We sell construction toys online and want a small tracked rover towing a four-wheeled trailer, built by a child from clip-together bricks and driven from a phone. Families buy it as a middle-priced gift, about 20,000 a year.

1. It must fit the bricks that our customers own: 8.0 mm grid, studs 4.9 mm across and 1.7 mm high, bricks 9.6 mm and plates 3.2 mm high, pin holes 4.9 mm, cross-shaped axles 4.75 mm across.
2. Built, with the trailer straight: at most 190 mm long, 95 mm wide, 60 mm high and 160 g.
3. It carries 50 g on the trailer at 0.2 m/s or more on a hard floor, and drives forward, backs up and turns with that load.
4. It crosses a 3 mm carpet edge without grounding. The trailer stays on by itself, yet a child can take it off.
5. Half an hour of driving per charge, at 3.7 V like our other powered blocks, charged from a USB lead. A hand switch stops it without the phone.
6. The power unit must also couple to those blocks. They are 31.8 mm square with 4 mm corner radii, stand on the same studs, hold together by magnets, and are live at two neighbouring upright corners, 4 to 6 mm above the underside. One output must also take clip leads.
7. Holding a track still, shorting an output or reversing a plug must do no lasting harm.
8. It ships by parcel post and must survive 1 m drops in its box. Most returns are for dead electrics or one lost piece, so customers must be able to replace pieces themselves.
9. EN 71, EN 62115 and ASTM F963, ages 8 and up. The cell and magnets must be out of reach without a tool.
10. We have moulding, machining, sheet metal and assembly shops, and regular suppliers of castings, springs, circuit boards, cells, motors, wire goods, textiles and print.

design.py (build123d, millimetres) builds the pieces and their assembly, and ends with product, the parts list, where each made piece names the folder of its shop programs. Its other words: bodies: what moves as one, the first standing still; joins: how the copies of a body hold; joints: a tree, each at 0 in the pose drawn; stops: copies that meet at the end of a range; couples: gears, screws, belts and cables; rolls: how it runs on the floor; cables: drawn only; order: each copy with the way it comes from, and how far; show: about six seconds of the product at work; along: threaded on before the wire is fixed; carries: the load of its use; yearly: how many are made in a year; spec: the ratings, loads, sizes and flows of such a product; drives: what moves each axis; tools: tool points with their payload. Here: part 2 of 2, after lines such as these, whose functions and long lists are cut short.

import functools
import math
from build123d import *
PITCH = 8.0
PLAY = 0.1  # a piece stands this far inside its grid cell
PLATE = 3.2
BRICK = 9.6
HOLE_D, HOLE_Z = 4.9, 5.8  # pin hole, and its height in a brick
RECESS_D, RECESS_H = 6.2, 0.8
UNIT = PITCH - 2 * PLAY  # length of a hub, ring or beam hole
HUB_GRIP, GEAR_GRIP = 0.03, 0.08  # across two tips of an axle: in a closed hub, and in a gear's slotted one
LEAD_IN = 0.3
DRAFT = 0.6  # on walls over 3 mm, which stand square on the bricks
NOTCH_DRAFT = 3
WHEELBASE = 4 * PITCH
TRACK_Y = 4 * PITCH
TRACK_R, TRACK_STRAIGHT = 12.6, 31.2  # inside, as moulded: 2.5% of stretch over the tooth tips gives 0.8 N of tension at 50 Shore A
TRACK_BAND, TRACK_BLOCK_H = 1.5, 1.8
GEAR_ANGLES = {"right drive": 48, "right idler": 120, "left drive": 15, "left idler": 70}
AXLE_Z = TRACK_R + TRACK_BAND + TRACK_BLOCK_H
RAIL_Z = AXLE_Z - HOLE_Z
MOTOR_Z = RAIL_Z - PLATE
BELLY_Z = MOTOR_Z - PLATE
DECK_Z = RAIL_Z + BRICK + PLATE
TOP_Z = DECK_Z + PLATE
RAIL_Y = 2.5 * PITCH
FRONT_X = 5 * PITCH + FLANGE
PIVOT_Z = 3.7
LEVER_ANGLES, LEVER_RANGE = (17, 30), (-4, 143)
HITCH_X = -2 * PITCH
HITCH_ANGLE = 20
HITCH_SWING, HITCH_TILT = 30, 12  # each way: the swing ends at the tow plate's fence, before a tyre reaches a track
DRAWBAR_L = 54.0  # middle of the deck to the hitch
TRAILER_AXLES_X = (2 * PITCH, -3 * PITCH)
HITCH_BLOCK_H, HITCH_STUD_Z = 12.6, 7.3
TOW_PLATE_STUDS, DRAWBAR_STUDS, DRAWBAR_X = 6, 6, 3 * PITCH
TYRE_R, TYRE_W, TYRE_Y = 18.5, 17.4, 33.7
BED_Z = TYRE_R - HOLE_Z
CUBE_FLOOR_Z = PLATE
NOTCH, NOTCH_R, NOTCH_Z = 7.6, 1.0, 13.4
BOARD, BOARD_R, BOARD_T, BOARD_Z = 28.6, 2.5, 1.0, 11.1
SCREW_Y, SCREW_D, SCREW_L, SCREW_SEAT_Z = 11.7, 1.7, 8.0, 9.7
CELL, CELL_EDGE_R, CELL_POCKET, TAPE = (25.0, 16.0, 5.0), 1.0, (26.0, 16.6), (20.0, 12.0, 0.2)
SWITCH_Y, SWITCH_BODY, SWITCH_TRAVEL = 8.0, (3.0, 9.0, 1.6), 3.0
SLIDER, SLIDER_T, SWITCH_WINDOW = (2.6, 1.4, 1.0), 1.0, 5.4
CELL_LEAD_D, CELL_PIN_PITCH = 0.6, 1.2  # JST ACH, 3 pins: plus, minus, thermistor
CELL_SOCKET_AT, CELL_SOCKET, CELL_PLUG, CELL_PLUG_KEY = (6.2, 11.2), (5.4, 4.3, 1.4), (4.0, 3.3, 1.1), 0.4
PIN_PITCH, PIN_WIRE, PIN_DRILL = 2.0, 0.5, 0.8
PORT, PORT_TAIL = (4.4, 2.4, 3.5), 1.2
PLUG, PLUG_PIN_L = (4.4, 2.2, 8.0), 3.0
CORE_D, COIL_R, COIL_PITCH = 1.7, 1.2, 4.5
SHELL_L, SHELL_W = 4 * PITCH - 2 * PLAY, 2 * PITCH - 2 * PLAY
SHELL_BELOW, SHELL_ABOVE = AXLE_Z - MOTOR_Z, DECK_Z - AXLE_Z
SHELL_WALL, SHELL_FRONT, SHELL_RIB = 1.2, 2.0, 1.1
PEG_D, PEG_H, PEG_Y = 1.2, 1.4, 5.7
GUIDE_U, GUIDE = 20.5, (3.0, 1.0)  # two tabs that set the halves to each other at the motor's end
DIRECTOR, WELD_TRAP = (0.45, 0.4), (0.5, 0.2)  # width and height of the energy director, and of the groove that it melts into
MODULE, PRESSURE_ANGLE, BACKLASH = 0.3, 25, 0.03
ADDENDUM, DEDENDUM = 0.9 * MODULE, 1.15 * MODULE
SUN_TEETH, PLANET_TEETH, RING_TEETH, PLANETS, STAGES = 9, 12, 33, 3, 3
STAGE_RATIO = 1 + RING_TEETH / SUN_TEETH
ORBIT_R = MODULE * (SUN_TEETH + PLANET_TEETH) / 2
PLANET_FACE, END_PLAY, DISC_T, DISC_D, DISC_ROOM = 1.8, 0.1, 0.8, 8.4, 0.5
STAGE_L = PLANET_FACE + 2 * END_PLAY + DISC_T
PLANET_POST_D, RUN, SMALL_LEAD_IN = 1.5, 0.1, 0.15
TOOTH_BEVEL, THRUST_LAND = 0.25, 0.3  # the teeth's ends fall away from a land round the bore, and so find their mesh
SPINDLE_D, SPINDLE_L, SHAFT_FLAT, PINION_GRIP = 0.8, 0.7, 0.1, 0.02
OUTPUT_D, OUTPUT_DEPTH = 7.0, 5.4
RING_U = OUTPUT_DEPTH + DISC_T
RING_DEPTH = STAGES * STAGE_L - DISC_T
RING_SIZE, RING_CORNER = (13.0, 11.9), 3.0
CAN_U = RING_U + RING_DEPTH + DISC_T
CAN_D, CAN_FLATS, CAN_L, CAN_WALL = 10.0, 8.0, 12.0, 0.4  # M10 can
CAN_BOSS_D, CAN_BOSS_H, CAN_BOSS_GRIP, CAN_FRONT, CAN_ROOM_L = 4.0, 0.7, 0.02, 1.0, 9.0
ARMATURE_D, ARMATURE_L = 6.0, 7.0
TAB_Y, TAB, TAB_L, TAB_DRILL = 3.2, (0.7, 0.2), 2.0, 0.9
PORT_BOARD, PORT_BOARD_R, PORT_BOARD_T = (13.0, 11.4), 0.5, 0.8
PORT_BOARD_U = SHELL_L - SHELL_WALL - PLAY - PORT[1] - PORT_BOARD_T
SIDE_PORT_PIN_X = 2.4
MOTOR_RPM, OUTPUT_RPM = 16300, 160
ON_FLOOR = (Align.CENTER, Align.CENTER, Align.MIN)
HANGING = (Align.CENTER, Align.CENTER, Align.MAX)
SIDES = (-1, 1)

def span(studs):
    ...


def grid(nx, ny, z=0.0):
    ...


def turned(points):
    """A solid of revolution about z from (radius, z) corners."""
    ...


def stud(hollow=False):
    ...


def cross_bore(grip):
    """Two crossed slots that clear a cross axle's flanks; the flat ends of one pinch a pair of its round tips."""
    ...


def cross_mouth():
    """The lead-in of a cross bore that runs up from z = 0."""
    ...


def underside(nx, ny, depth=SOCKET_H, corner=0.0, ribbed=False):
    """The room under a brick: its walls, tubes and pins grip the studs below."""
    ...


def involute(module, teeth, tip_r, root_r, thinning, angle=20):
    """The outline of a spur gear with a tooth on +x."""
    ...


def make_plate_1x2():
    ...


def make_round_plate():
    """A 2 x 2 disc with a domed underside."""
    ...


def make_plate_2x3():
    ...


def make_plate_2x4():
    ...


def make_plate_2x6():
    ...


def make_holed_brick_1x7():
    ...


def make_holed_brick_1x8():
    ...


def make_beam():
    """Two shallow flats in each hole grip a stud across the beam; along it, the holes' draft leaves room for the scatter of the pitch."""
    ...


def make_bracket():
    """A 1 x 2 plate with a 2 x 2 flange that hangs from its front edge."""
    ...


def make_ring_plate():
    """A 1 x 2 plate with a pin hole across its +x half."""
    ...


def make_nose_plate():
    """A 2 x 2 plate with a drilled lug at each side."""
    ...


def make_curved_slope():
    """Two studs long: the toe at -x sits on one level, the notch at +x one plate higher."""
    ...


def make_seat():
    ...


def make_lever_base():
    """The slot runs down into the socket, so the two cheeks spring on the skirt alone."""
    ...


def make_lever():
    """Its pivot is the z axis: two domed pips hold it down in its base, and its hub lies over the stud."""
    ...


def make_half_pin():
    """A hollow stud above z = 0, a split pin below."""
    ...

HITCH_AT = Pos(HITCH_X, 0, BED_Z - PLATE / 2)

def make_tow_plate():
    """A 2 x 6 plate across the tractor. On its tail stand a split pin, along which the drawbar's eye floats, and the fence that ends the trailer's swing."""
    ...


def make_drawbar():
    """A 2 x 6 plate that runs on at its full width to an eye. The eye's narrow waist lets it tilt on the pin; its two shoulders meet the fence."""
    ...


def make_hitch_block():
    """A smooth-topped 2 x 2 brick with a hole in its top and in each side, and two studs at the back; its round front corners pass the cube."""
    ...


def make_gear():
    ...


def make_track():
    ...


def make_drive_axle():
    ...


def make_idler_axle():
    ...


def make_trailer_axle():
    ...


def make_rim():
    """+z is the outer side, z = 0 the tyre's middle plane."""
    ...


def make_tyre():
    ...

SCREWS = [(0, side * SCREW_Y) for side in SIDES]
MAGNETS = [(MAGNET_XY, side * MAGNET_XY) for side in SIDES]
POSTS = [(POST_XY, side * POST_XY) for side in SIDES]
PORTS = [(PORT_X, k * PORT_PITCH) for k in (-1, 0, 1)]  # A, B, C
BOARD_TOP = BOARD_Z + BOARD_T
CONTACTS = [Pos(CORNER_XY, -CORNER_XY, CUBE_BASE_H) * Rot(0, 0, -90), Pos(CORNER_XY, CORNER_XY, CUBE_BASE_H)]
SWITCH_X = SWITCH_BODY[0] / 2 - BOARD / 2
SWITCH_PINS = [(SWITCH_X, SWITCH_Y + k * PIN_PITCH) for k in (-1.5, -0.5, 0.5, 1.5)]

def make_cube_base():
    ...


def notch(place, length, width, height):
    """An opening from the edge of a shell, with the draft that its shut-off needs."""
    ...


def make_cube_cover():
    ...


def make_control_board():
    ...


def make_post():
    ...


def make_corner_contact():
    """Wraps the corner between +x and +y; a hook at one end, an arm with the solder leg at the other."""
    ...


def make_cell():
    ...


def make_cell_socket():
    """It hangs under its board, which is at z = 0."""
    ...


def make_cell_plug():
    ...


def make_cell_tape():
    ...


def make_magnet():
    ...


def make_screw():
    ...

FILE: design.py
def make_switch_body():
    with BuildPart() as part:
        Box(*SWITCH_BODY, align=ON_FLOOR)
        with Locations((0, 0, SWITCH_BODY[2] / 2)):
            Box(SLIDER_T + PLAY, SWITCH_TRAVEL + 2 * SLIDER[1], SLIDER[2] + PLAY, mode=Mode.SUBTRACT)
            Box(SWITCH_BODY[0], SWITCH_TRAVEL + SLIDER[1] + PLAY, SLIDER[2] + PLAY, align=(Align.MAX, Align.CENTER, Align.CENTER), mode=Mode.SUBTRACT)
        with GridLocations(1, PIN_PITCH, 1, len(SWITCH_PINS)):
            Cylinder(PIN_WIRE / 2, BOARD_T + PIN_WIRE, align=HANGING)
    return part.part


def make_switch_slider():
    with BuildPart() as part:
        Box(SLIDER_T, 2 * SLIDER[1], SLIDER[2])
        Box(SWITCH_BODY[0] / 2 + SLIDER[0], *SLIDER[1:], align=(Align.MAX, Align.CENTER, Align.CENTER))
    return part.part


def make_socket():
    """Upright; it stands on its board at z = 0."""
    with BuildPart() as part:
        Box(*PORT, align=ON_FLOOR)
        with GridLocations(PIN_PITCH, 1, 2, 1):
            Cylinder(PIN_WIRE / 2, PORT_TAIL, align=HANGING)
            with Locations((0, 0, PORT[2])):
                Cylinder(PIN_WIRE / 2 - 0.02, PLUG_PIN_L + LEAD_IN, align=HANGING, mode=Mode.SUBTRACT)
    return part.part


def make_side_socket():
    """Lying; its tails stand on the x axis and its mouth looks along +y."""
    mouth = SHELL_W / 2 - SIDE_PORT_PIN_X
    with BuildPart() as part:
        with Locations((0, mouth, 0)):
            Box(PORT[0], PORT[2], PORT[1], align=(Align.CENTER, Align.MAX, Align.MIN))
        with GridLocations(PIN_PITCH, 1, 2, 1):
            with Locations((0, 0, PORT[1] / 2)):
                Cylinder(PIN_WIRE / 2, PORT[1] / 2 + PORT_TAIL, align=HANGING)
                with Locations((0, -PIN_WIRE / 2 - PLAY / 2, 0)):
                    Box(PIN_WIRE + PLAY, PORT[1], PIN_WIRE, align=(Align.CENTER, Align.MIN, Align.CENTER))
            with Locations((0, mouth, PORT[1] / 2)):
                Cylinder(PIN_WIRE / 2 - 0.02, 2 * (PLUG_PIN_L + LEAD_IN), rotation=(90, 0, 0), mode=Mode.SUBTRACT)
    return part.part


def make_plug():
    with BuildPart() as part:
        Box(*PLUG, align=ON_FLOOR)
        chamfer(part.edges().filter_by(Axis.Z), 0.2)
        with GridLocations(PIN_PITCH, 1, 2, 1):
            Cylinder(PIN_WIRE / 2, PLUG_PIN_L, align=HANGING)
    return part.part


# ================================================================ gearmotor
def shell_block():
    """What the inside of a half shell lies within."""
    with BuildPart() as block:
        with Locations((SHELL_L / 2, 0, 0)):
            Box(SHELL_L - SHELL_WALL / 2, SHELL_W - SHELL_WALL, (RING_SIZE[1] + SHELL_WALL) / 2, align=ON_FLOOR)
    return block.part


def shell_openings():
    """Half of the output bearing, and of the three ports."""
    size = (2 * (SHELL_WALL + LEAD_IN), PORT[1] + PLAY, PORT[0] / 2 + PLAY)
    ports = [Pos(SHELL_L, 0), *(Pos(PORT_BOARD_U + PORT_BOARD_T + PORT[1] / 2, side * SHELL_W / 2) * Rot(0, 0, 90) for side in SIDES)]
    with BuildPart() as bearing:
        with BuildSketch(Plane.YZ):
            Circle(OUTPUT_D / 2 + PLAY)
        extrude(amount=SHELL_FRONT + PLAY, both=True)
        add(notch(Pos(SHELL_FRONT / 2, 0), SHELL_FRONT + PLATE / 2, PITCH, PITCH), mode=Mode.INTERSECT)
    return [bearing.part, *(notch(place, *size) for place in ports)]


def motor_shell_half(height):
    """Half a shell above the seam z = 0, with the output face at x = 0."""
    room_w, room_h, can_end = SHELL_W - 2 * SHELL_WALL, RING_SIZE[1] / 2 + PLAY / 2, CAN_U + CAN_L
    ribs = (RING_U - PLAY - SHELL_RIB, CAN_U + PLAY, can_end - PLATE - PLAY)
    with BuildPart() as part:
        with BuildSketch():
            Rectangle(SHELL_L, SHELL_W, align=(Align.MIN, Align.CENTER))
        extrude(amount=height, taper=DRAFT)
        with BuildSketch():
            with Locations((SHELL_FRONT, 0)):
                Rectangle(SHELL_L - SHELL_FRONT - SHELL_WALL, room_w, align=(Align.MIN, Align.CENTER))
            with Locations(*((u, 0) for u in ribs)):
                Rectangle(SHELL_RIB, SHELL_W, align=(Align.MIN, Align.CENTER), mode=Mode.SUBTRACT)
            with Locations(*((PORT_BOARD_U - PLAY, side * room_w / 2) for side in SIDES)):  # these part the can from the port board
                Rectangle(SHELL_RIB, room_w - CAN_FLATS, align=(Align.MAX, Align.CENTER), mode=Mode.SUBTRACT)
        extrude(amount=room_h, taper=DRAFT, mode=Mode.SUBTRACT)
        with Locations((PORT_BOARD_U + PORT_BOARD_T + PLAY, 0, room_h)):
            Box(SHELL_RIB, room_w + PLAY, SHELL_WALL, align=(Align.MIN, Align.CENTER, Align.MAX))
        add(shell_openings(), mode=Mode.SUBTRACT)
        with BuildSketch(Plane.YZ.offset(SHELL_FRONT + PLAY)):
            Circle(DISC_D / 2 + DISC_ROOM)
        extrude(amount=RING_U - SHELL_FRONT, mode=Mode.SUBTRACT)
        extrude(Plane.YZ.offset(CAN_U) * can_outline(-PLAY / 2), amount=CAN_L + PLAY, mode=Mode.SUBTRACT)
    return part.part


PEGS = [(SHELL_FRONT / 2, side * PEG_Y, 0) for side in SIDES]


def weld_beads(foot, tip, height):
    """Strips that hang from the seam along the side and rear walls, clear of the ports."""
    side_y, rear_u = (SHELL_W - SHELL_WALL) / 2, SHELL_L - SHELL_WALL / 2
    side_l, rear_l = PORT_BOARD_U - SHELL_WALL / 2, side_y - PORT[1]
    with BuildPart() as beads:
        for side in SIDES:
            for start, heading, length in (((SHELL_WALL / 2, side * side_y), (1, 0), side_l), ((rear_u, side * PORT[1]), (0, side), rear_l)):
                with BuildSketch(Plane(start, x_dir=(0, 0, -1), z_dir=heading)):
                    Polygon((0, -foot / 2), (height, -tip / 2), (height, tip / 2), (0, foot / 2), align=None)
                extrude(amount=length)
    return beads.part


def make_motor_top(welded=True):
    """As moulded it has a sharp energy director; welded, that has melted into the lower half's groove, and the rims have met."""
    inside = SHELL_W / 2 - SHELL_WALL - PLAY / 2
    with BuildPart() as part:
        add(motor_shell_half(SHELL_ABOVE))
        with Locations(*PEGS):
            Cylinder((PEG_D + PLAY) / 2, PEG_H + LEAD_IN, align=ON_FLOOR, mode=Mode.SUBTRACT)
        with BuildSketch():
            with Locations(*((GUIDE_U, side * (inside - GUIDE[1] / 2)) for side in SIDES)):
                Rectangle(*GUIDE)
        extrude(amount=-PEG_H, taper=NOTCH_DRAFT)
        with BuildSketch():
            with Locations(*((GUIDE_U, side * (inside - GUIDE[1] / 2 + LEAD_IN)) for side in SIDES)):
                Rectangle(GUIDE[0], GUIDE[1] + 2 * LEAD_IN)
        extrude(amount=SHELL_ABOVE - LEAD_IN, taper=-DRAFT)
        add(weld_beads(WELD_TRAP[0], WELD_TRAP[0] - PLAY / 2, WELD_TRAP[1]) if welded else weld_beads(DIRECTOR[0], PLAY / 5, DIRECTOR[1]))
        with Locations((SHELL_L / 2, 0, SHELL_ABOVE)):
            with Locations(*grid(4, 2)):
                add(stud())
    return part.part


def make_motor_bottom():
    with BuildPart() as part:
        add(motor_shell_half(SHELL_BELOW), rotation=(180, 0, 0))
        add(weld_beads(WELD_TRAP[0], WELD_TRAP[0] - PLAY / 2, WELD_TRAP[1]), mode=Mode.SUBTRACT)
        with Locations(*PEGS):
            Cone(PEG_D / 2, PEG_D / 2 - PLAY, PEG_H, align=ON_FLOOR)
        with Locations((SHELL_L / 2, 0, -SHELL_BELOW)):
            add(underside(4, 2), mode=Mode.SUBTRACT)
    return part.part


@functools.cache
def small_gear(teeth, bore):
    """Solid, up from z = 0, with the teeth's ends bevelled outside the land round this bore."""
    r, land = MODULE * teeth / 2, bore / 2 + THRUST_LAND
    rim = r + ADDENDUM + PLAY / 2
    with BuildPart() as part:
        extrude(involute(MODULE, teeth, r + ADDENDUM, r - DEDENDUM, BACKLASH, PRESSURE_ANGLE), amount=PLANET_FACE)
        add(turned([(0, 0), (land, 0), (rim, TOOTH_BEVEL), (rim, PLANET_FACE - TOOTH_BEVEL), (land, PLANET_FACE), (0, PLANET_FACE)]), mode=Mode.INTERSECT)
    return part.part


def make_ring_gear():
    """Open at z = 0, where its teeth have a lead-in; the motor's boss is pressed into its floor."""
    r, boss, top = MODULE * RING_TEETH / 2, (CAN_BOSS_D - CAN_BOSS_GRIP) / 2, RING_DEPTH + DISC_T
    root, tip = r + 1.1 * MODULE, r - 0.85 * MODULE
    with BuildPart() as part:
        with BuildSketch():
            RectangleRounded(*RING_SIZE, RING_CORNER)
        extrude(amount=top, taper=DRAFT)
        extrude(involute(MODULE, RING_TEETH, root, tip, -BACKLASH, PRESSURE_ANGLE), amount=RING_DEPTH, mode=Mode.SUBTRACT)
        add(turned([(0, 0), (root + PLAY / 2, 0), (tip - PLAY / 2, LEAD_IN), (boss, LEAD_IN), (boss, top - SMALL_LEAD_IN), (boss + SMALL_LEAD_IN, top), (0, top)]), mode=Mode.SUBTRACT)
    return part.part


def make_planet():
    """Alike at both ends."""
    bore, ease = (PLANET_POST_D + RUN) / 2, PLAY
    with BuildPart() as part:
        add(small_gear(PLANET_TEETH, 2 * bore))
        add(turned([(0, 0), (bore + ease, 0), (bore, ease), (bore, PLANET_FACE - ease), (bore + ease, PLANET_FACE), (0, PLANET_FACE)]), mode=Mode.SUBTRACT)
    return part.part


@functools.cache
def carrier_disc():
    """The disc below z = 0; above it the planets' posts, with a rounded root and a lead-in."""
    post, top, bore = PLANET_POST_D / 2, PLANET_FACE + END_PLAY, (SPINDLE_D + RUN) / 2
    with BuildPart() as part:
        Cylinder(DISC_D / 2, DISC_T, align=HANGING)
        with PolarLocations(ORBIT_R, PLANETS):
            add(turned([(0, 0), (post, 0), (post, top - LEAD_IN), (post - SMALL_LEAD_IN, top), (0, top)]))
        fillet([edge for edge in part.edges().filter_by(GeomType.CIRCLE).group_by(Axis.Z)[1] if edge.radius < ORBIT_R], SMALL_LEAD_IN)
        add(turned([(0, 0), (bore + SMALL_LEAD_IN, 0), (bore, -SMALL_LEAD_IN), (bore, -DISC_T), (0, -DISC_T)]), mode=Mode.SUBTRACT)
    return part.part


def make_sun_carrier():
    spindle, tip = SPINDLE_D / 2, -STAGE_L - SPINDLE_L
    with BuildPart() as part:
        add(carrier_disc())
        with Locations((0, 0, END_PLAY - STAGE_L)):
            add(small_gear(SUN_TEETH, SPINDLE_D))
        extrude(Pos(0, 0, -DISC_T) * involute(MODULE, SUN_TEETH, MODULE * SUN_TEETH / 2 + ADDENDUM, MODULE * SUN_TEETH / 2 - DEDENDUM, BACKLASH, PRESSURE_ANGLE), amount=-PLANET_FACE / 2)
        add(turned([(0, -DISC_T), (spindle, -DISC_T), (spindle, tip + SMALL_LEAD_IN), (spindle - PLAY, tip), (0, tip)]))
    return part.part


def make_output_carrier():
    """Its journal runs in the shell's front wall, and its shoulder keeps it in."""
    face, shoulder, r = PLAY - RING_U, SHELL_FRONT + 2 * PLAY - RING_U, DISC_D / 2
    with BuildPart() as part:
        add(carrier_disc())
        add(turned([(0, -DISC_T), (r, -DISC_T), (r - PLAY / 2, shoulder), (OUTPUT_D / 2, shoulder), (OUTPUT_D / 2, face), (0, face)]))
        extrude(Pos(0, 0, face) * cross_bore(HUB_GRIP), amount=OUTPUT_DEPTH - PLAY, mode=Mode.SUBTRACT)
        with Locations((0, 0, face)):
            add(cross_mouth(), mode=Mode.SUBTRACT)
    return part.part


def flatted(d):
    """The section of the motor's shaft end, and of the pinion's bore."""
    with BuildSketch() as sketch:
        Circle(d / 2)
        with Locations((d / 2 - SHAFT_FLAT, 0)):
            Rectangle(d, d, align=(Align.MIN, Align.CENTER), mode=Mode.SUBTRACT)
    return sketch.sketch


def make_pinion():
    with BuildPart() as part:
        add(small_gear(SUN_TEETH, SPINDLE_D))
        extrude(flatted(SPINDLE_D - PINION_GRIP), amount=PLANET_FACE, mode=Mode.SUBTRACT)
    return part.part


def can_outline(inset=0.0):
    with BuildSketch() as sketch:
        Circle(CAN_D / 2 - inset)
        Rectangle(2 * CAN_D, CAN_FLATS - 2 * inset, mode=Mode.INTERSECT)
    return sketch.sketch


def make_motor_can():
    """Its front face at z = 0, with the magnets, sleeves and brush cap."""
    with BuildPart() as part:
        extrude(can_outline(), amount=CAN_L)
        with Locations((0, 0, -CAN_BOSS_H)):
            Cylinder(CAN_BOSS_D / 2, CAN_BOSS_H, align=ON_FLOOR)
        with Locations(*((0, side * TAB_Y, CAN_L) for side in SIDES)):
            Box(*TAB, TAB_L, align=ON_FLOOR)
        with Locations((0, 0, CAN_FRONT)):
            Cylinder(ARMATURE_D / 2 + 2 * PLAY, CAN_ROOM_L, align=ON_FLOOR, mode=Mode.SUBTRACT)
        Cylinder(SPINDLE_D / 2 + 0.02, 2 * (CAN_L - CAN_WALL), mode=Mode.SUBTRACT)
    return part.part


def make_motor_rotor():
    shoulder = -DISC_T - END_PLAY
    with BuildPart() as part:
        with Locations((0, 0, shoulder)):
            Cylinder(SPINDLE_D / 2, CAN_L - CAN_WALL - PLAY - shoulder, align=ON_FLOOR)
        extrude(Pos(0, 0, shoulder) * flatted(SPINDLE_D), amount=-PLANET_FACE - END_PLAY - SPINDLE_L)
        chamfer(part.edges().group_by(Axis.Z)[0], PLAY / 2)
        with Locations((0, 0, CAN_FRONT + PLAY)):
            Cylinder(ARMATURE_D / 2, ARMATURE_L, align=ON_FLOOR)
            Cylinder(SPINDLE_D, CAN_ROOM_L - 2 * PLAY, align=ON_FLOOR)
    return part.part


PORT_BOARD_PINS = [(k * SIDE_PORT_PIN_X, side * PIN_PITCH / 2) for k in (-1, 0, 1) for side in SIDES]
MOTOR_TABS = [(0, side * TAB_Y) for side in SIDES]


def make_port_board():
    with BuildPart() as part:
        with BuildSketch():
            RectangleRounded(*PORT_BOARD, PORT_BOARD_R)
            with Locations(*PORT_BOARD_PINS):
                Circle(PIN_DRILL / 2, mode=Mode.SUBTRACT)
            with Locations(*MOTOR_TABS):
                Circle(TAB_DRILL / 2, mode=Mode.SUBTRACT)
        extrude(amount=PORT_BOARD_T)
    return part.part


# ================================================================ places
ACROSS = Rot(0, 0, 90)
FORWARD = Rot(0, 90, 0)  # studs toward +x
ON_AXLE = Location(Plane.XZ)  # z toward -y
CUBE_AT = Pos(0, 0, DECK_Z)
TRAILER = Pos(HITCH_X, 0, 0) * Rot(0, 0, HITCH_ANGLE) * Pos(-DRAWBAR_L, 0, 0)
AXLES = {"right drive": (WHEELBASE, -1), "right idler": (0, -1), "left drive": (0, 1), "left idler": (WHEELBASE, 1)}  # x, side
DRIVES, IDLERS = ("right drive", "left drive"), ("right idler", "left idler")
LEVER_X, LEVER_Y = 3.5 * PITCH, 1.5 * PITCH
RING_X, RING_Z = FRONT_X + PLATE, TOP_Z - 1.5 * PITCH
BLOCK_X = 5 * PITCH


def on_axle(axle, y, outward=True):
    """On a track axle, y from the middle."""
    x, side = AXLES[axle]
    return Pos(x, side * y, AXLE_Z) * ON_AXLE * Rot(0, 0, GEAR_ANGLES[axle]) * Rot(180 * ((side > 0) == outward), 0, 0)


def motor_at(drive):
    x, side = AXLES[drive]
    return Pos(x, side * SHELL_L / 2, AXLE_Z) * Rot(0, 0, -90 * side)


def in_motor(drive, u, angle=0.0):
    """On the gearmotor's axis, u behind its output face."""
    return motor_at(drive) * Location(Plane.YZ) * Pos(0, 0, u) * Rot(0, 0, angle)


def carrier_angle(drive, stage):
    """Stage 0 is the output; stage 3 is the motor's pinion."""
    return (carrier_angle(drive, stage - 1) * STAGE_RATIO + 180 / SUN_TEETH) % 360 if stage else AXLES[drive][1] * GEAR_ANGLES[drive]


def planet_at(drive, stage, k):
    angle = carrier_angle(drive, stage) + 360 * k / PLANETS
    return in_motor(drive, RING_U + stage * STAGE_L + END_PLAY, angle) * Pos(ORBIT_R, 0, 0) * Rot(0, 0, -angle * RING_TEETH / PLANET_TEETH)


def side_socket_at(drive, side):
    return in_motor(drive, PORT_BOARD_U + PORT_BOARD_T) * Pos(side * SIDE_PORT_PIN_X, 0, 0) * Rot(0, 0, -90 * side)


def motor_plug_at(drive):
    return side_socket_at(drive, -AXLES[drive][1]) * Pos(0, SHELL_W / 2 - SIDE_PORT_PIN_X, PORT[1] / 2) * Rot(-90, 0, 0)


def lever_at(side):
    return Pos(LEVER_X, side * LEVER_Y, TOP_Z + PIVOT_Z) * ON_AXLE * Rot(0, 0, LEVER_ANGLES[side > 0])


def wheel_at(x, side, y=TYRE_Y):
    return TRAILER * Pos(x, side * y, TYRE_R) * Rot(-90 * side, 0, 0)


def point(place, *offset):
    return tuple((place * Pos(*(offset or (0, 0, 0)))).position)


def way(place, *direction):
    return list(Vector(point(place, *direction)) - place.position)


PLANET_PLACES = [(drive, stage, k) for drive in DRIVES for stage in range(STAGES) for k in range(PLANETS)]
STOP_SEAT = RECESS_H - PLAY / 2 - UNIT / 2  # from the middle of a holed brick to the stop of an axle in its counterbore
CELL_PLUG_AT = CUBE_AT * Pos(*CELL_SOCKET_AT, BOARD_Z - CELL_SOCKET[2])
CUBE_PLUGS = [CUBE_AT * Pos(*PORTS[k], BOARD_TOP + PORT[2]) for k in (0, 2)]

if __name__ == "__main__":
    plate_1x2, plate_2x6, brick_7, brick_8, beam = make_plate_1x2(), make_plate_2x6(), make_holed_brick_1x7(), make_holed_brick_1x8(), make_beam()
    bracket, ring_plate, half_pin, slope, lever_base, lever = make_bracket(), make_ring_plate(), make_half_pin(), make_curved_slope(), make_lever_base(), make_lever()
    gear, track, drive_axle, idler_axle, trailer_axle, rim, tyre = make_gear(), make_track(), make_drive_axle(), make_idler_axle(), make_trailer_axle(), make_rim(), make_tyre()
    motor_bottom, motor_top, ring_gear, planet, pinion = make_motor_bottom(), make_motor_top(), make_ring_gear(), make_planet(), make_pinion()
    sun_carrier, output_carrier, can, rotor, port_board = make_sun_carrier(), make_output_carrier(), make_motor_can(), make_motor_rotor(), make_port_board()
    socket, side_socket, plug, post, contact, magnet, screw = make_socket(), make_side_socket(), make_plug(), make_post(), make_corner_contact(), make_magnet(), make_screw()
    assembly = Compound(children=[
        Pos(0, 0, BELLY_Z) * make_tow_plate(),  # Tow plate-1
        Pos(WHEELBASE, 0, BELLY_Z) * ACROSS * plate_2x6,  # Plate 2x6-1
        *[Pos(x, side * RAIL_Y, MOTOR_Z) * plate_1x2 for side in SIDES for x in (0, WHEELBASE)],  # Plate 1x2
        *[Pos(1.5 * PITCH, side * RAIL_Y, RAIL_Z) * brick_7 for side in SIDES],  # Holed brick 1x7
        *[Pos(WHEELBASE, side * RAIL_Y, RAIL_Z + BRICK) * plate_1x2 for side in SIDES],  # Plate 1x2
        *[Pos(3 * PITCH, side * LEVER_Y, DECK_Z) * plate_1x2 for side in SIDES],  # Plate 1x2
        *[Pos(4.5 * PITCH, side * 2 * PITCH, DECK_Z) * bracket for side in SIDES],  # Bracket
        Pos(FRONT_X, 0, TOP_Z - PITCH) * FORWARD * ACROSS * make_plate_2x4(),  # Plate 2x4-1
        *[Pos(RING_X, side * PITCH, RING_Z) * FORWARD * Rot(0, 0, 90 * side) * ring_plate for side in SIDES],  # Ring plate
        Pos(RING_X + PLATE, 0, RING_Z) * FORWARD * ACROSS * plate_1x2,  # Plate 1x2-9
        *[Pos(RING_X + HOLE_Z, side * 1.5 * PITCH, RING_Z + UNIT / 2) * half_pin for side in SIDES],  # Half pin
        Pos(RING_X, 0, TOP_Z + PITCH) * FORWARD * make_round_plate(),  # Round plate-1
        Pos(RING_X, 0, TOP_Z) * FORWARD * make_nose_plate(),  # Nose plate-1
        *[Pos(RING_X, side * PITCH / 2, TOP_Z + PITCH) * FORWARD * slope for side in SIDES],  # Curved slope
        *[Pos(WHEELBASE, side * RAIL_Y, DECK_Z) * slope for side in SIDES],  # Curved slope
        Pos(WHEELBASE, 0, DECK_Z) * make_seat(),  # Seat-1
        *[Pos(LEVER_X, side * LEVER_Y, TOP_Z) * lever_base for side in SIDES],  # Lever base
        *[lever_at(side) * lever for side in SIDES],  # Lever
        *[on_axle(axle, TRACK_Y + side * UNIT / 2) * gear for axle in AXLES for side in SIDES],  # Gear 24
        *[on_axle(axle, TRACK_Y + UNIT, outward=False) * drive_axle for axle in DRIVES],  # Drive axle
        *[on_axle(axle, RAIL_Y + STOP_SEAT) * idler_axle for axle in IDLERS],  # Idler axle
        *[Pos(WHEELBASE / 2, side * TRACK_Y, AXLE_Z) * ON_AXLE * track for side in SIDES],  # Track
        *[motor_at(drive) * motor_bottom for drive in DRIVES],  # Motor bottom
        *[motor_at(drive) * motor_top for drive in DRIVES],  # Motor top
        *[in_motor(drive, RING_U) * ring_gear for drive in DRIVES],  # Ring gear
        *[in_motor(drive, RING_U, carrier_angle(drive, 0)) * output_carrier for drive in DRIVES],  # Output carrier
        *[in_motor(drive, RING_U + stage * STAGE_L, carrier_angle(drive, stage)) * sun_carrier for drive in DRIVES for stage in range(1, STAGES)],  # Sun carrier
        *[planet_at(*place) * planet for place in PLANET_PLACES],  # Planet
        *[in_motor(drive, RING_U + (STAGES - 1) * STAGE_L + END_PLAY, carrier_angle(drive, STAGES)) * pinion for drive in DRIVES],  # Pinion
        *[in_motor(drive, CAN_U) * can for drive in DRIVES],  # Motor can
        *[in_motor(drive, CAN_U, carrier_angle(drive, STAGES)) * rotor for drive in DRIVES],  # Motor rotor
        *[in_motor(drive, PORT_BOARD_U) * port_board for drive in DRIVES],  # Port board
        *[in_motor(drive, PORT_BOARD_U + PORT_BOARD_T, 90) * socket for drive in DRIVES],  # Socket
        *[side_socket_at(drive, side) * side_socket for drive in DRIVES for side in SIDES],  # Side socket
        *[motor_plug_at(drive) * plug for drive in DRIVES],  # Plug
        CUBE_AT * make_cube_base(),  # Cube base-1
        CUBE_AT * make_cube_cover(),  # Cube cover-1
        CUBE_AT * Pos(0, 0, BOARD_Z) * make_control_board(),  # Control board-1
        CUBE_AT * Pos(0, 0, CUBE_FLOOR_Z) * make_cell_tape(),  # Cell tape-1
        CUBE_AT * Pos(0, 0, CUBE_FLOOR_Z + TAPE[2]) * make_cell(),  # Cell-1
        CUBE_AT * Pos(*CELL_SOCKET_AT, BOARD_Z) * make_cell_socket(),  # Cell socket-1
        CELL_PLUG_AT * make_cell_plug(),  # Cell plug-1
        *[CUBE_AT * Pos(x, y, CUBE_FLOOR_Z) * magnet for x, y in MAGNETS],  # Magnet
        *[CUBE_AT * place * contact for place in CONTACTS],  # Corner contact
        *[CUBE_AT * Pos(x, y, NOTCH_Z) * post for x, y in POSTS],  # Post
        *[CUBE_AT * Pos(x, y, BOARD_TOP) * socket for x, y in PORTS],  # Socket
        *[place * plug for place in CUBE_PLUGS],  # Plug
        CUBE_AT * Pos(SWITCH_X, SWITCH_Y, BOARD_TOP) * make_switch_body(),  # Switch body-1
        CUBE_AT * Pos(SWITCH_X, SWITCH_Y + SWITCH_TRAVEL / 2, BOARD_TOP + SWITCH_BODY[2] / 2) * make_switch_slider(),  # Switch slider-1
        *[CUBE_AT * Pos(x, y, SCREW_SEAT_Z) * Rot(180, 0, 0) * screw for x, y in SCREWS],  # Screw
        TRAILER * Pos(DRAWBAR_X, 0, BED_Z - PLATE) * make_drawbar(),  # Drawbar-1
        *[TRAILER * Pos(x * PITCH, 0, BED_Z - PLATE) * ACROSS * plate_2x6 for x in (-1, -3)],  # Plate 2x6
        *[TRAILER * Pos(-PITCH / 2, y * PITCH, BED_Z) * brick_7 for y in (-2.5, -0.5, 0.5, 2.5)],  # Holed brick 1x7
        *[TRAILER * Pos(0, side * 1.5 * PITCH, BED_Z) * brick_8 for side in SIDES],  # Holed brick 1x8
        *[TRAILER * Pos(-PITCH / 2, side * RAIL_Y, BED_Z + BRICK) * beam for side in SIDES],  # Beam
        TRAILER * Pos(BLOCK_X, 0, BED_Z) * make_hitch_block(),  # Hitch block-1
        TRAILER * Pos(BLOCK_X - span(2) / 2, 0, BED_Z + HITCH_STUD_Z + PITCH) * Rot(0, -90, 0) * make_plate_2x3(),  # Plate 2x3-1
        *[wheel_at(x, side, 1.5 * PITCH + STOP_SEAT) * trailer_axle for x in TRAILER_AXLES_X for side in SIDES],  # Trailer axle
        *[wheel_at(x, side) * rim for x in TRAILER_AXLES_X for side in SIDES],  # Rim
        *[wheel_at(x, side) * tyre for x in TRAILER_AXLES_X for side in SIDES],  # Tyre
    ])


# ================================================================ product
def copies(piece, *numbers):
    return [f"{piece}-{n}" for n in numbers]


def made(folder, material, finish, **more):
    return {"folder": folder, "material": material, "finish": finish, **more}


def put(names, direction=None, travel=20):
    return {"put": [names] if isinstance(names, str) else names, **({"from": list(direction), "travel": travel} if direction else {})}


def hinge(name, on, place, axis=(0, 1, 0), **more):
    return {"name": name, "type": "hinge", "on": on, "moves": name, "at": point(place), "axis": list(axis), **more}


def coiled_lead(first_plug, last_plug, route, coil, roll=0):
    """Two cores that wind round each other along a route, between two fractions of its length; over its last quarter the flat pair rolls so many degrees into its plug."""
    line = Spline(point(first_plug, 0, 0, PLUG[2]), *route, point(last_plug, 0, 0, PLUG[2]), tangents=(way(first_plug, 0, 0, 1), way(last_plug, 0, 0, -1)), tangent_scalars=(1, 1))
    steps = round(line.length / COIL_PITCH * 8)
    across, cores = Vector(way(first_plug, 1, 0, 0)), ([], [])
    frames = []
    for k in range(steps + 1):
        along = line % (k / steps)
        across = (across - along * across.dot(along)).normalized()
        frames.append((line @ (k / steps), along, across))
    turns = round((coil[1] - coil[0]) * line.length / COIL_PITCH)
    twist = 360 * turns + (across.get_signed_angle(Vector(way(last_plug, 1, 0, 0)), along) - roll) % 180
    for k, (middle, along, across) in enumerate(frames):
        share = min(max((k / steps - coil[0]) / (coil[1] - coil[0]), 0), 1)
        r = PIN_PITCH / 2 + (COIL_R - PIN_PITCH / 2) * min(10 * share, 10 * (1 - share), 1)
        angle = twist * share + roll * max(4 * k / steps - 3, 0)
        for core, side in zip(cores, SIDES):
            core.append(["tractor", list(middle + across.rotate(Axis((0, 0, 0), along), angle) * (side * r))])
    return [{"d": CORE_D, "finish": finish, "through": core} for core, finish in zip(cores, ("#f4dc1c plastic", "#eec0d8 plastic"))]


UP, DOWN, AHEAD, BEHIND = (0, 0, 1), (0, 0, -1), (1, 0, 0), (-1, 0, 0)

BLACK, GREY, LIGHT, RUBBER = "#121317 plastic", "#848e99 plastic", "#aab1b9 plastic", "#23272b rubber"
MOTOR = f"brushed DC motor M10, 3.7 V, {MOTOR_RPM} rpm, 0.5 A stalled, shaft 0.8 with a flat"
SWITCH = "slide switch, 3 positions with detent, 0.3 A"
TRAILER_AXIS = way(TRAILER, 0, 1, 0)

pieces = {
    "Plate 1x2": made("plate_1x2", "ABS", BLACK),
    "Round plate": made("round_plate", "ABS", BLACK),
    "Plate 2x3": made("plate_2x3", "ABS", BLACK),
    "Plate 2x4": made("plate_2x4", "ABS", BLACK),
    "Plate 2x6": made("plate_2x6", "ABS", BLACK),
    "Holed brick 1x7": made("holed_brick_1x7", "ABS", BLACK),
    "Holed brick 1x8": made("holed_brick_1x8", "ABS", BLACK),
    "Beam": made("beam", "ABS", BLACK),
    "Bracket": made("bracket", "ABS", BLACK),
    "Ring plate": made("ring_plate", "ABS", BLACK),
    "Nose plate": made("nose_plate", "ABS", BLACK),
    "Curved slope": made("curved_slope", "ABS", LIGHT),
    "Seat": made("seat", "ABS", "#d8141c plastic"),
    "Lever base": made("lever_base", "ABS", LIGHT),
    "Lever": made("lever", "acetal (POM)", BLACK),
    "Half pin": made("half_pin", "acetal (POM)", LIGHT),
    "Tow plate": made("tow_plate", "ABS", BLACK),
    "Drawbar": made("drawbar", "ABS", BLACK),
    "Hitch block": made("hitch_block", "ABS", BLACK),
    "Gear 24": made("gear_24", "PA6", GREY),
    "Track": made("track", "TPE", RUBBER),
    "Drive axle": made("drive_axle", "acetal (POM)", GREY),
    "Idler axle": made("idler_axle", "acetal (POM)", GREY),
    "Trailer axle": made("trailer_axle", "acetal (POM)", BLACK),
    "Rim": made("rim", "ABS", "#565b66 plastic"),
    "Tyre": made("tyre", "TPE", RUBBER),
    "Cube base": made("cube_base", "PC", "clear"),
    "Cube cover": made("cube_cover", "ABS", "#0a7fd8 plastic"),
    "Control board": made("control_board", "FR4", "green"),
    "Post": made("post", "brass C360", "nickel"),
    "Corner contact": made("corner_contact", "phosphor bronze", "nickel"),
    "Motor bottom": made("motor_bottom", "PC", "clear"),
    "Motor top": made("motor_top", "PC", "clear"),
    "Ring gear": made("ring_gear", "acetal (POM)", "white plastic"),
    "Output carrier": made("output_carrier", "acetal (POM)", "white plastic"),
    "Sun carrier": made("sun_carrier", "acetal (POM)", "white plastic"),
    "Planet": made("planet", "PA6", "white plastic"),
    "Pinion": made("pinion", "PA6", "white plastic"),
    "Port board": made("port_board", "FR4", "red"),
    "Motor can": {"bought": MOTOR, "material": "steel", "finish": "zinc steel", "grams": 2.4},
    "Motor rotor": {"bought": MOTOR, "material": "steel", "finish": "copper", "grams": 1.0},
    "Cell": {"bought": "LiPo pouch cell 501625, high-rate, 3.7 V 0.15 Ah, 1.5 A continuous, with protection circuit and thermistor", "finish": "aluminium", "grams": 3.8},
    "Cell socket": {"bought": "JST ACH header BM03B-ACHSS, 3 pins, keyed, 2 A", "finish": "white plastic", "grams": 0.04},
    "Cell plug": {"bought": "JST ACH crimp plug ACHR-03V, 3 pins, keyed, 2 A", "finish": "white plastic", "grams": 0.03},
    "Cell tape": {"bought": "double-sided foam tape pad 20 x 12 x 0.2", "material": "foam", "finish": "white plastic", "grams": 0.03},
    "Magnet": {"bought": "MAGNET 3x2"},
    "Screw": {"bought": "TAPPING 1.7x8"},
    "Socket": {"bought": "socket strip, 2 pins, 2.0 mm pitch, upright, 1.5 A", "finish": BLACK, "grams": 0.1},
    "Side socket": {"bought": "socket strip, 2 pins, 2.0 mm pitch, angled, 1.5 A", "finish": BLACK, "grams": 0.1},
    "Plug": {"bought": "crimp plug, 2 pins, 2.0 mm pitch, 1.5 A", "finish": BLACK, "grams": 0.15},
    "Switch body": {"bought": SWITCH, "finish": "steel", "grams": 0.15},
    "Switch slider": {"bought": SWITCH, "finish": BLACK, "grams": 0.02},
}

bodies = {"tractor": ["Tow plate-1"], "mode switch": ["Switch slider-1"], "right lever": ["Lever-1"], "left lever": ["Lever-2"],
          "hitch": ["Drawbar-1", "Hitch block-1", "Plate 2x3-1", *copies("Plate 2x6", 2, 3), *copies("Holed brick 1x7", 3, 4, 5, 6), *copies("Holed brick 1x8", 1, 2), *copies("Beam", 1, 2)]}
joints = [
    # It tilts and leans when an edge lifts one half off the floor; the eye also floats 2.6 down and 5 up the pin, so that the tracks keep their load meanwhile.
    {"name": "hitch", "type": "ball", "on": "tractor", "moves": "hitch", "at": point(HITCH_AT), "axis": list(UP), "slack": True, "lifted": True,
     "range": {"turn": [side * HITCH_SWING - HITCH_ANGLE for side in SIDES], "tilt": [-HITCH_TILT, HITCH_TILT], "lean": [-HITCH_TILT, HITCH_TILT]}},
    {"name": "mode switch", "type": "slide", "on": "tractor", "moves": "mode switch", "at": point(CUBE_AT, SWITCH_X, SWITCH_Y, BOARD_TOP + SWITCH_BODY[2] / 2), "axis": [0, -1, 0],
     "range": [0, SWITCH_TRAVEL], "holds_by": ["Switch body-1", "Switch slider-1"]},
]
joins, couples, drives, order = [], [], [], []


def join(how, piece, *others):
    joins.extend([piece, other, how] for other in others)


for n, (name, side) in enumerate(zip(("right", "left"), SIDES), 1):
    drive, idler, lever_name = f"{name} drive", f"{name} idler", f"{name} lever"
    this = lambda piece: f"{piece}-{n}"
    drive_gears, idler_gears = copies("Gear 24", 4 * n - 3, 4 * n - 2), copies("Gear 24", 4 * n - 1, 4 * n)
    outward, inward = (0, side, 0), (0, -side, 0)

    # the track
    bodies |= {drive: [this("Drive axle"), this("Output carrier"), *drive_gears], idler: [this("Idler axle"), *idler_gears]}
    joints += [hinge(axle, "tractor", on_axle(axle, RAIL_Y)) for axle in (drive, idler)]
    join("press", this("Drive axle"), this("Output carrier"), *drive_gears)
    join("press", this("Idler axle"), *idler_gears)
    couples.append({"follows": idler, "drive": drive, "between": [drive_gears[1], idler_gears[1]], "belt": this("Track")})  # it lies on both gears of each axle, and is drawn unstretched
    drives.append({"joint": drive, "by": [this("Motor can"), this("Motor rotor")], "rated": 0.012, "peak": 0.045, "speed": 6 * OUTPUT_RPM})

    # the gearmotor: each stage's planets roll in the ring and on the next sun
    carriers = [drive, f"{name} second carrier", f"{name} first carrier", f"{name} rotor"]
    suns = [this("Output carrier"), *copies("Sun carrier", 2 * n - 1, 2 * n), this("Pinion")]
    stack = []
    for stage in range(STAGES):
        planets = [f"Planet-{PLANET_PLACES.index((drive, stage, k)) + 1}" for k in range(PLANETS)]
        for k, copy in enumerate(planets):
            joint = copy.lower().replace("-", " ")
            bodies[joint] = [copy]
            joints.append(hinge(joint, carriers[stage], planet_at(drive, stage, k) * Pos(0, 0, PLANET_FACE / 2)))
            couples.append({"follows": joint, "drive": carriers[stage], "ratio": -RING_TEETH / PLANET_TEETH, "between": [copy, this("Ring gear")], "planet": True})
        bodies[carriers[stage + 1]] = [suns[stage + 1]]
        joints.append(hinge(carriers[stage + 1], "tractor", in_motor(drive, RING_U + (stage + 1) * STAGE_L - DISC_T / 2)))
        couples.append({"follows": carriers[stage + 1], "drive": carriers[stage], "ratio": STAGE_RATIO, "between": [suns[stage + 1], planets[0]], "planet": True})
        stack += [put(suns[stage], inward if stage else None), put(planets, inward)]  # built upright on the output carrier, with grease: each planet goes on a post that is in view
    bodies[f"{name} rotor"].append(this("Motor rotor"))
    side_sockets = copies("Side socket", 2 * n - 1, 2 * n)
    join("press", this("Motor rotor"), this("Pinion"))
    join("press", this("Motor can"), this("Ring gear"))
    join("solder", this("Port board"), this("Motor can"), this("Socket"), *side_sockets)
    join("weld", this("Motor bottom"), this("Motor top"))  # ultrasonic
    join("press", this("Plug"), side_sockets[side < 0])  # every plug is held by its socket's sprung contacts
    order += [
        {"group": f"{name} ports", "steps": [put(this("Port board")), put([this("Socket"), *side_sockets], inward)]},
        {"group": f"{name} motor", "steps": [put([this("Motor can"), this("Motor rotor")]), put(this("Pinion"), outward), put(f"@{name} ports", inward)]},
        {"group": f"{name} gearing", "steps": [*stack, put(this("Ring gear"), inward), put(f"@{name} motor", inward)]},
        {"group": f"{name} gearmotor", "steps": [put(this("Motor bottom")), put(f"@{name} gearing", UP), put(this("Motor top"), UP)]},
        {"group": f"{name} rail", "steps": [put(this("Holed brick 1x7")), put(this("Idler axle"), inward, 30)]},
        {"group": lever_name, "steps": [put(this("Lever base")), put(this("Lever"), UP)]},
    ]

    # the bricks of this side
    spacers, fender_plate, lever_plate = copies("Plate 1x2", 2 * n - 1, 2 * n), f"Plate 1x2-{4 + n}", f"Plate 1x2-{6 + n}"
    join("press", "Tow plate-1", spacers[0])
    join("press", "Plate 2x6-1", spacers[1])
    join("press", this("Holed brick 1x7"), *spacers, fender_plate)
    join("press", "Motor top-1", lever_plate, this("Bracket"))
    join("press", this("Bracket"), fender_plate, "Plate 2x4-1")
    join("press", f"Curved slope-{2 + n}", fender_plate, this("Bracket"))
    join("press", this("Ring plate"), "Plate 2x4-1", "Plate 1x2-9")
    join("snap", this("Half pin"), this("Ring plate"))
    join("press", this("Curved slope"), "Round plate-1", "Nose plate-1")
    join("press", this("Lever base"), lever_plate)
    joints.append(hinge(lever_name, "tractor", lever_at(side), (0, -1, 0), range=[end - LEVER_ANGLES[side > 0] for end in LEVER_RANGE], holds_by=[this("Lever base"), this("Lever")]))

join("press", "Nose plate-1", "Plate 2x4-1", "Round plate-1")
join("press", "Motor top-1", "Seat-1")
join("press", "Motor top-2", "Cube base-1")
join("press", "Plate 2x6-1", "Motor bottom-1")
join("press", "Tow plate-1", "Motor bottom-2")
join("snap", "Tow plate-1", "Drawbar-1")

# the battery cube
join("glue", "Cube base-1", "Cell tape-1", *copies("Magnet", 1, 2))
join("glue", "Cell tape-1", "Cell-1")
join("press", "Cell plug-1", "Cell socket-1")
join("solder", "Control board-1", "Switch body-1", "Cell socket-1", *copies("Socket", 3, 4, 5), *copies("Post", 1, 2), *copies("Corner contact", 1, 2))
join("press", "Plug-3", "Socket-3")
join("press", "Plug-4", "Socket-5")

# the trailer
deck = [*copies("Holed brick 1x7", 3, 4, 5, 6), *copies("Holed brick 1x8", 1, 2)]
for tie in copies("Plate 2x6", 2, 3):
    join("press", tie, *deck)
join("press", "Drawbar-1", *copies("Holed brick 1x7", 4, 5), "Hitch block-1")
join("press", "Hitch block-1", "Plate 2x3-1")
join("press", "Beam-1", "Holed brick 1x7-3")
join("press", "Beam-2", "Holed brick 1x7-6")
wheels = []
for n, (name, side, outer) in enumerate(zip(("right", "left"), SIDES, (3, 6)), 1):
    outward, inward = way(TRAILER, 0, side, 0), way(TRAILER, 0, -side, 0)
    for k, x, place in zip((n, n + 2), TRAILER_AXLES_X, ("front", "rear")):
        wheel = f"{name} {place} wheel"
        bodies[wheel] = [f"Trailer axle-{k}", f"Rim-{k}", f"Tyre-{k}"]
        joints.append(hinge(wheel, "hitch", wheel_at(x, side, 2 * PITCH), TRAILER_AXIS))
        wheels.append([wheel, f"Tyre-{k}"])
        join("press", f"Rim-{k}", f"Trailer axle-{k}", f"Tyre-{k}")
        order.append({"group": f"wheel {k}", "steps": [put(f"Rim-{k}"), put(f"Tyre-{k}", outward)]})
    order.append({"group": f"{name} deck side", "steps": [put(f"Holed brick 1x8-{n}"), put(copies("Trailer axle", n, n + 2), inward, 40), put(f"Holed brick 1x7-{outer}", outward, 30),
                                                          put(f"@wheel {n}", outward, 30), put(f"@wheel {n + 2}", outward, 30)]})

order += [
    {"group": "electronics", "steps": [put("Control board-1"), put(copies("Socket", 3, 4, 5), UP), put(["Switch body-1", "Switch slider-1"], UP), put(copies("Post", 1, 2), UP),
                                       put(["Cell socket-1", *copies("Corner contact", 1, 2)], DOWN), put("Cell plug-1", DOWN)]},  # the cell's leads are long enough to plug in beside the base
    {"group": "battery cube", "steps": [put("Cube base-1"), put(["Cell tape-1", *copies("Magnet", 1, 2)], UP), put("Cell-1", UP), put("@electronics", UP), put("Cube cover-1", UP),
                                        put(copies("Screw", 1, 2), DOWN)]},
    {"group": "nose", "steps": [put("Round plate-1"), put("Nose plate-1", AHEAD), put("Curved slope-1", AHEAD), put("Curved slope-2", AHEAD)]},
    {"group": "trailer", "steps": [put("Holed brick 1x7-4"), put("Drawbar-1", DOWN), put("Holed brick 1x7-5", UP), put("Plate 2x6-2", DOWN), put("Plate 2x6-3", DOWN),
                                   put("@right deck side", UP), put("@left deck side", UP), put(copies("Beam", 1, 2), UP), put("Hitch block-1", UP), put("Plate 2x3-1", way(TRAILER, -1, 0, 0), 2)]},
    {"group": "front axle", "steps": [put("Plate 2x6-1"), put("@right gearmotor", UP), put(copies("Plate 1x2", 2, 4), UP)]},
    put("Tow plate-1"), put("@left gearmotor", UP), put(copies("Plate 1x2", 1, 3), UP), put("@right rail", UP), put("@left rail", UP), put("@front axle", DOWN),
    put("Plug-2", BEHIND), {"put": ["Plug-1"], "path": [[-PLUG_PIN_L - 1, 0, 0], [0, 0, 20]]},  # its lead is laid over the rail; the belly is open between the motors, so a finger reaches this plug on the finished rover too
    put("Gear 24-3", (0, -1, 0)), put("Gear 24-4", (0, -1, 0)), put("Gear 24-7", (0, 1, 0)), put("Gear 24-8", (0, 1, 0)),
    {"group": "right sprocket", "steps": [put("Drive axle-1"), put("Gear 24-2", (0, 1, 0), 30), put("Gear 24-1", (0, 1, 0), 30)]}, put("@right sprocket", (0, -1, 0)),
    {"group": "left sprocket", "steps": [put("Drive axle-2"), put("Gear 24-6", (0, -1, 0), 30), put("Gear 24-5", (0, -1, 0), 30)]}, put("@left sprocket", (0, 1, 0)),
    put("Track-1", (0, -1, 0)), put("Track-2", (0, 1, 0)),
    put(copies("Plate 1x2", 5, 6), UP), put(copies("Plate 1x2", 7, 8), UP), put(copies("Bracket", 1, 2), UP), put(copies("Curved slope", 3, 4), UP), put("Seat-1", UP),
    put("Plate 2x4-1", AHEAD), put("Ring plate-1", AHEAD), put("Ring plate-2", AHEAD), put("Plate 1x2-9", AHEAD), put(copies("Half pin", 1, 2), UP), put("@nose", AHEAD),
    put("@right lever", UP), put("@left lever", UP), put("@trailer", UP, 40), put("@battery cube", UP), put(copies("Plug", 3, 4), UP),
]

# Supply: one high-rate cell, 3.7 V, 1.5 A at most, through a keyed plug and a 1.1 A resettable fuse; the slide switch feeds the 3.0 V logic rail, and the two motor drivers sleep without it.
# A USB lead charges the cell with 115 mA. Each bridge limits itself to 0.5 A and shuts off when hot. That, or a transistor on its sense resistor that sees a shorted output, tells the radio, which cuts the outputs and sounds the alarm.
# Left motor (rear): bridge A, socket A, the lead down the right rear corner. Right motor (front): bridge C, socket C, the lead down the left side.
# Each motor takes 0.15 A at its rated torque; stalled, with 2 ohm of bridge and fuses before it, it takes 0.4 A, which trips the resettable fuse on its port board.
# Bridge B and its socket are spare; posts and corner contacts lie on output A. There are no encoders or brakes.
LEAD_A = [(10.2, -5.8, 51), (4.5, -12, 50.5), (-3.5, -17.5, 47), (-10, -20, 40.5), (-13, -20.5, 33), (-17.5, -21.5, 28.5), (-22.5, -19, 20.5), (-20.5, -15, 17)]
LEAD_C = [(9.5, 4.8, 52), (0, 9.5, 50.5), (-8, 15.5, 46.5), (-17.5, 20.5, 39.5), (-15.5, 21.5, 30), (-3, 21.5, 25.5), (7, 21.5, 26), (14.2, 18.1, 23.6),  # clear of the charge port
          (16.3, 17.2, 22.2), (21, 3, 18.8), (16.5, 0, 17.5), (11.3, 2.2, 16), (11.7, 11.5, 15.4)]  # flat over the rail, ahead of the cube, then a slack loop between the motors
cables = [*coiled_lead(CUBE_PLUGS[0], motor_plug_at("left drive"), LEAD_A, (0.04, 0.7)), *coiled_lead(CUBE_PLUGS[1], motor_plug_at("right drive"), LEAD_C, (0.04, 0.5), roll=105)]
for k, colour in zip((-1, 0, 1), ("red", "black", "white")):  # from the cell's side, in a slack loop over its top, to the plug
    x, side, top = k * CELL_PIN_PITCH - 1.2 * PITCH, CELL[1] / 2, CUBE_FLOOR_Z + TAPE[2] + CELL[2]
    over, plug_x, across = top + CELL_LEAD_D, CELL_SOCKET_AT[0] - k * CELL_PIN_PITCH, 1 + k * CELL_PIN_PITCH
    route = [((x, side, top - 0.7 * CELL[2]), (0, 1, 0)), ((x, side + 4.5, top - 1.5), UP), ((x, side, over), (0, -1, 0)), ((-PITCH / 2, across + 2, over), AHEAD), ((1, across + 2, over), AHEAD),
             ((plug_x, CELL_SOCKET_AT[1] - CELL_SOCKET[1] / 2, BOARD_Z - CELL_SOCKET[2] + CELL_PLUG[2] / 2), (0, 1, 0))]
    cables.append({"d": CELL_LEAD_D, "finish": f"{colour} plastic", "through": [["tractor", list(point(CUBE_AT, *at)), list(heading)] for at, heading in route]})

track_turn = lambda mm: math.degrees(mm / (TRACK_R + TRACK_BAND / 2))
show = [{"move": {"roll": (right + left) / 2, "right drive": track_turn(right), "left drive": track_turn(left), "hitch.turn": swing - HITCH_ANGLE}, "seconds": 1.5}
        for right, left, swing in ((120, 120, 0), (230, 190, -22), (290, 330, 22), (230, 270, HITCH_ANGLE))]

product = {
    "name": "Brick-built tracked toy rover with trailer",
    "yearly": 20000,
    "pieces": pieces,
    "bodies": bodies,
    "joins": joins,
    "joints": joints,
    "stops": [{"joint": "hitch.turn", "at": side * HITCH_SWING - HITCH_ANGLE, "between": ["Drawbar-1", "Tow plate-1"]} for side in SIDES],
    "couples": couples,
    "drives": drives,
    "rolls": {"along": [1, 0, 0], "wheels": wheels},
    "cables": cables,
    "order": order,
    "tools": [{"on": "Holed brick 1x7-4", "at": point(TRAILER, -PITCH / 2, 0, BED_Z + BRICK), "payload_kg": 0.05}],
    "carries": [{"on": copies("Holed brick 1x7", 4, 5), "newtons": 0.5}],
    "show": show,
    "spec": {"grams": 130, "volts": 3.7, "run_hours": 0.5},
}
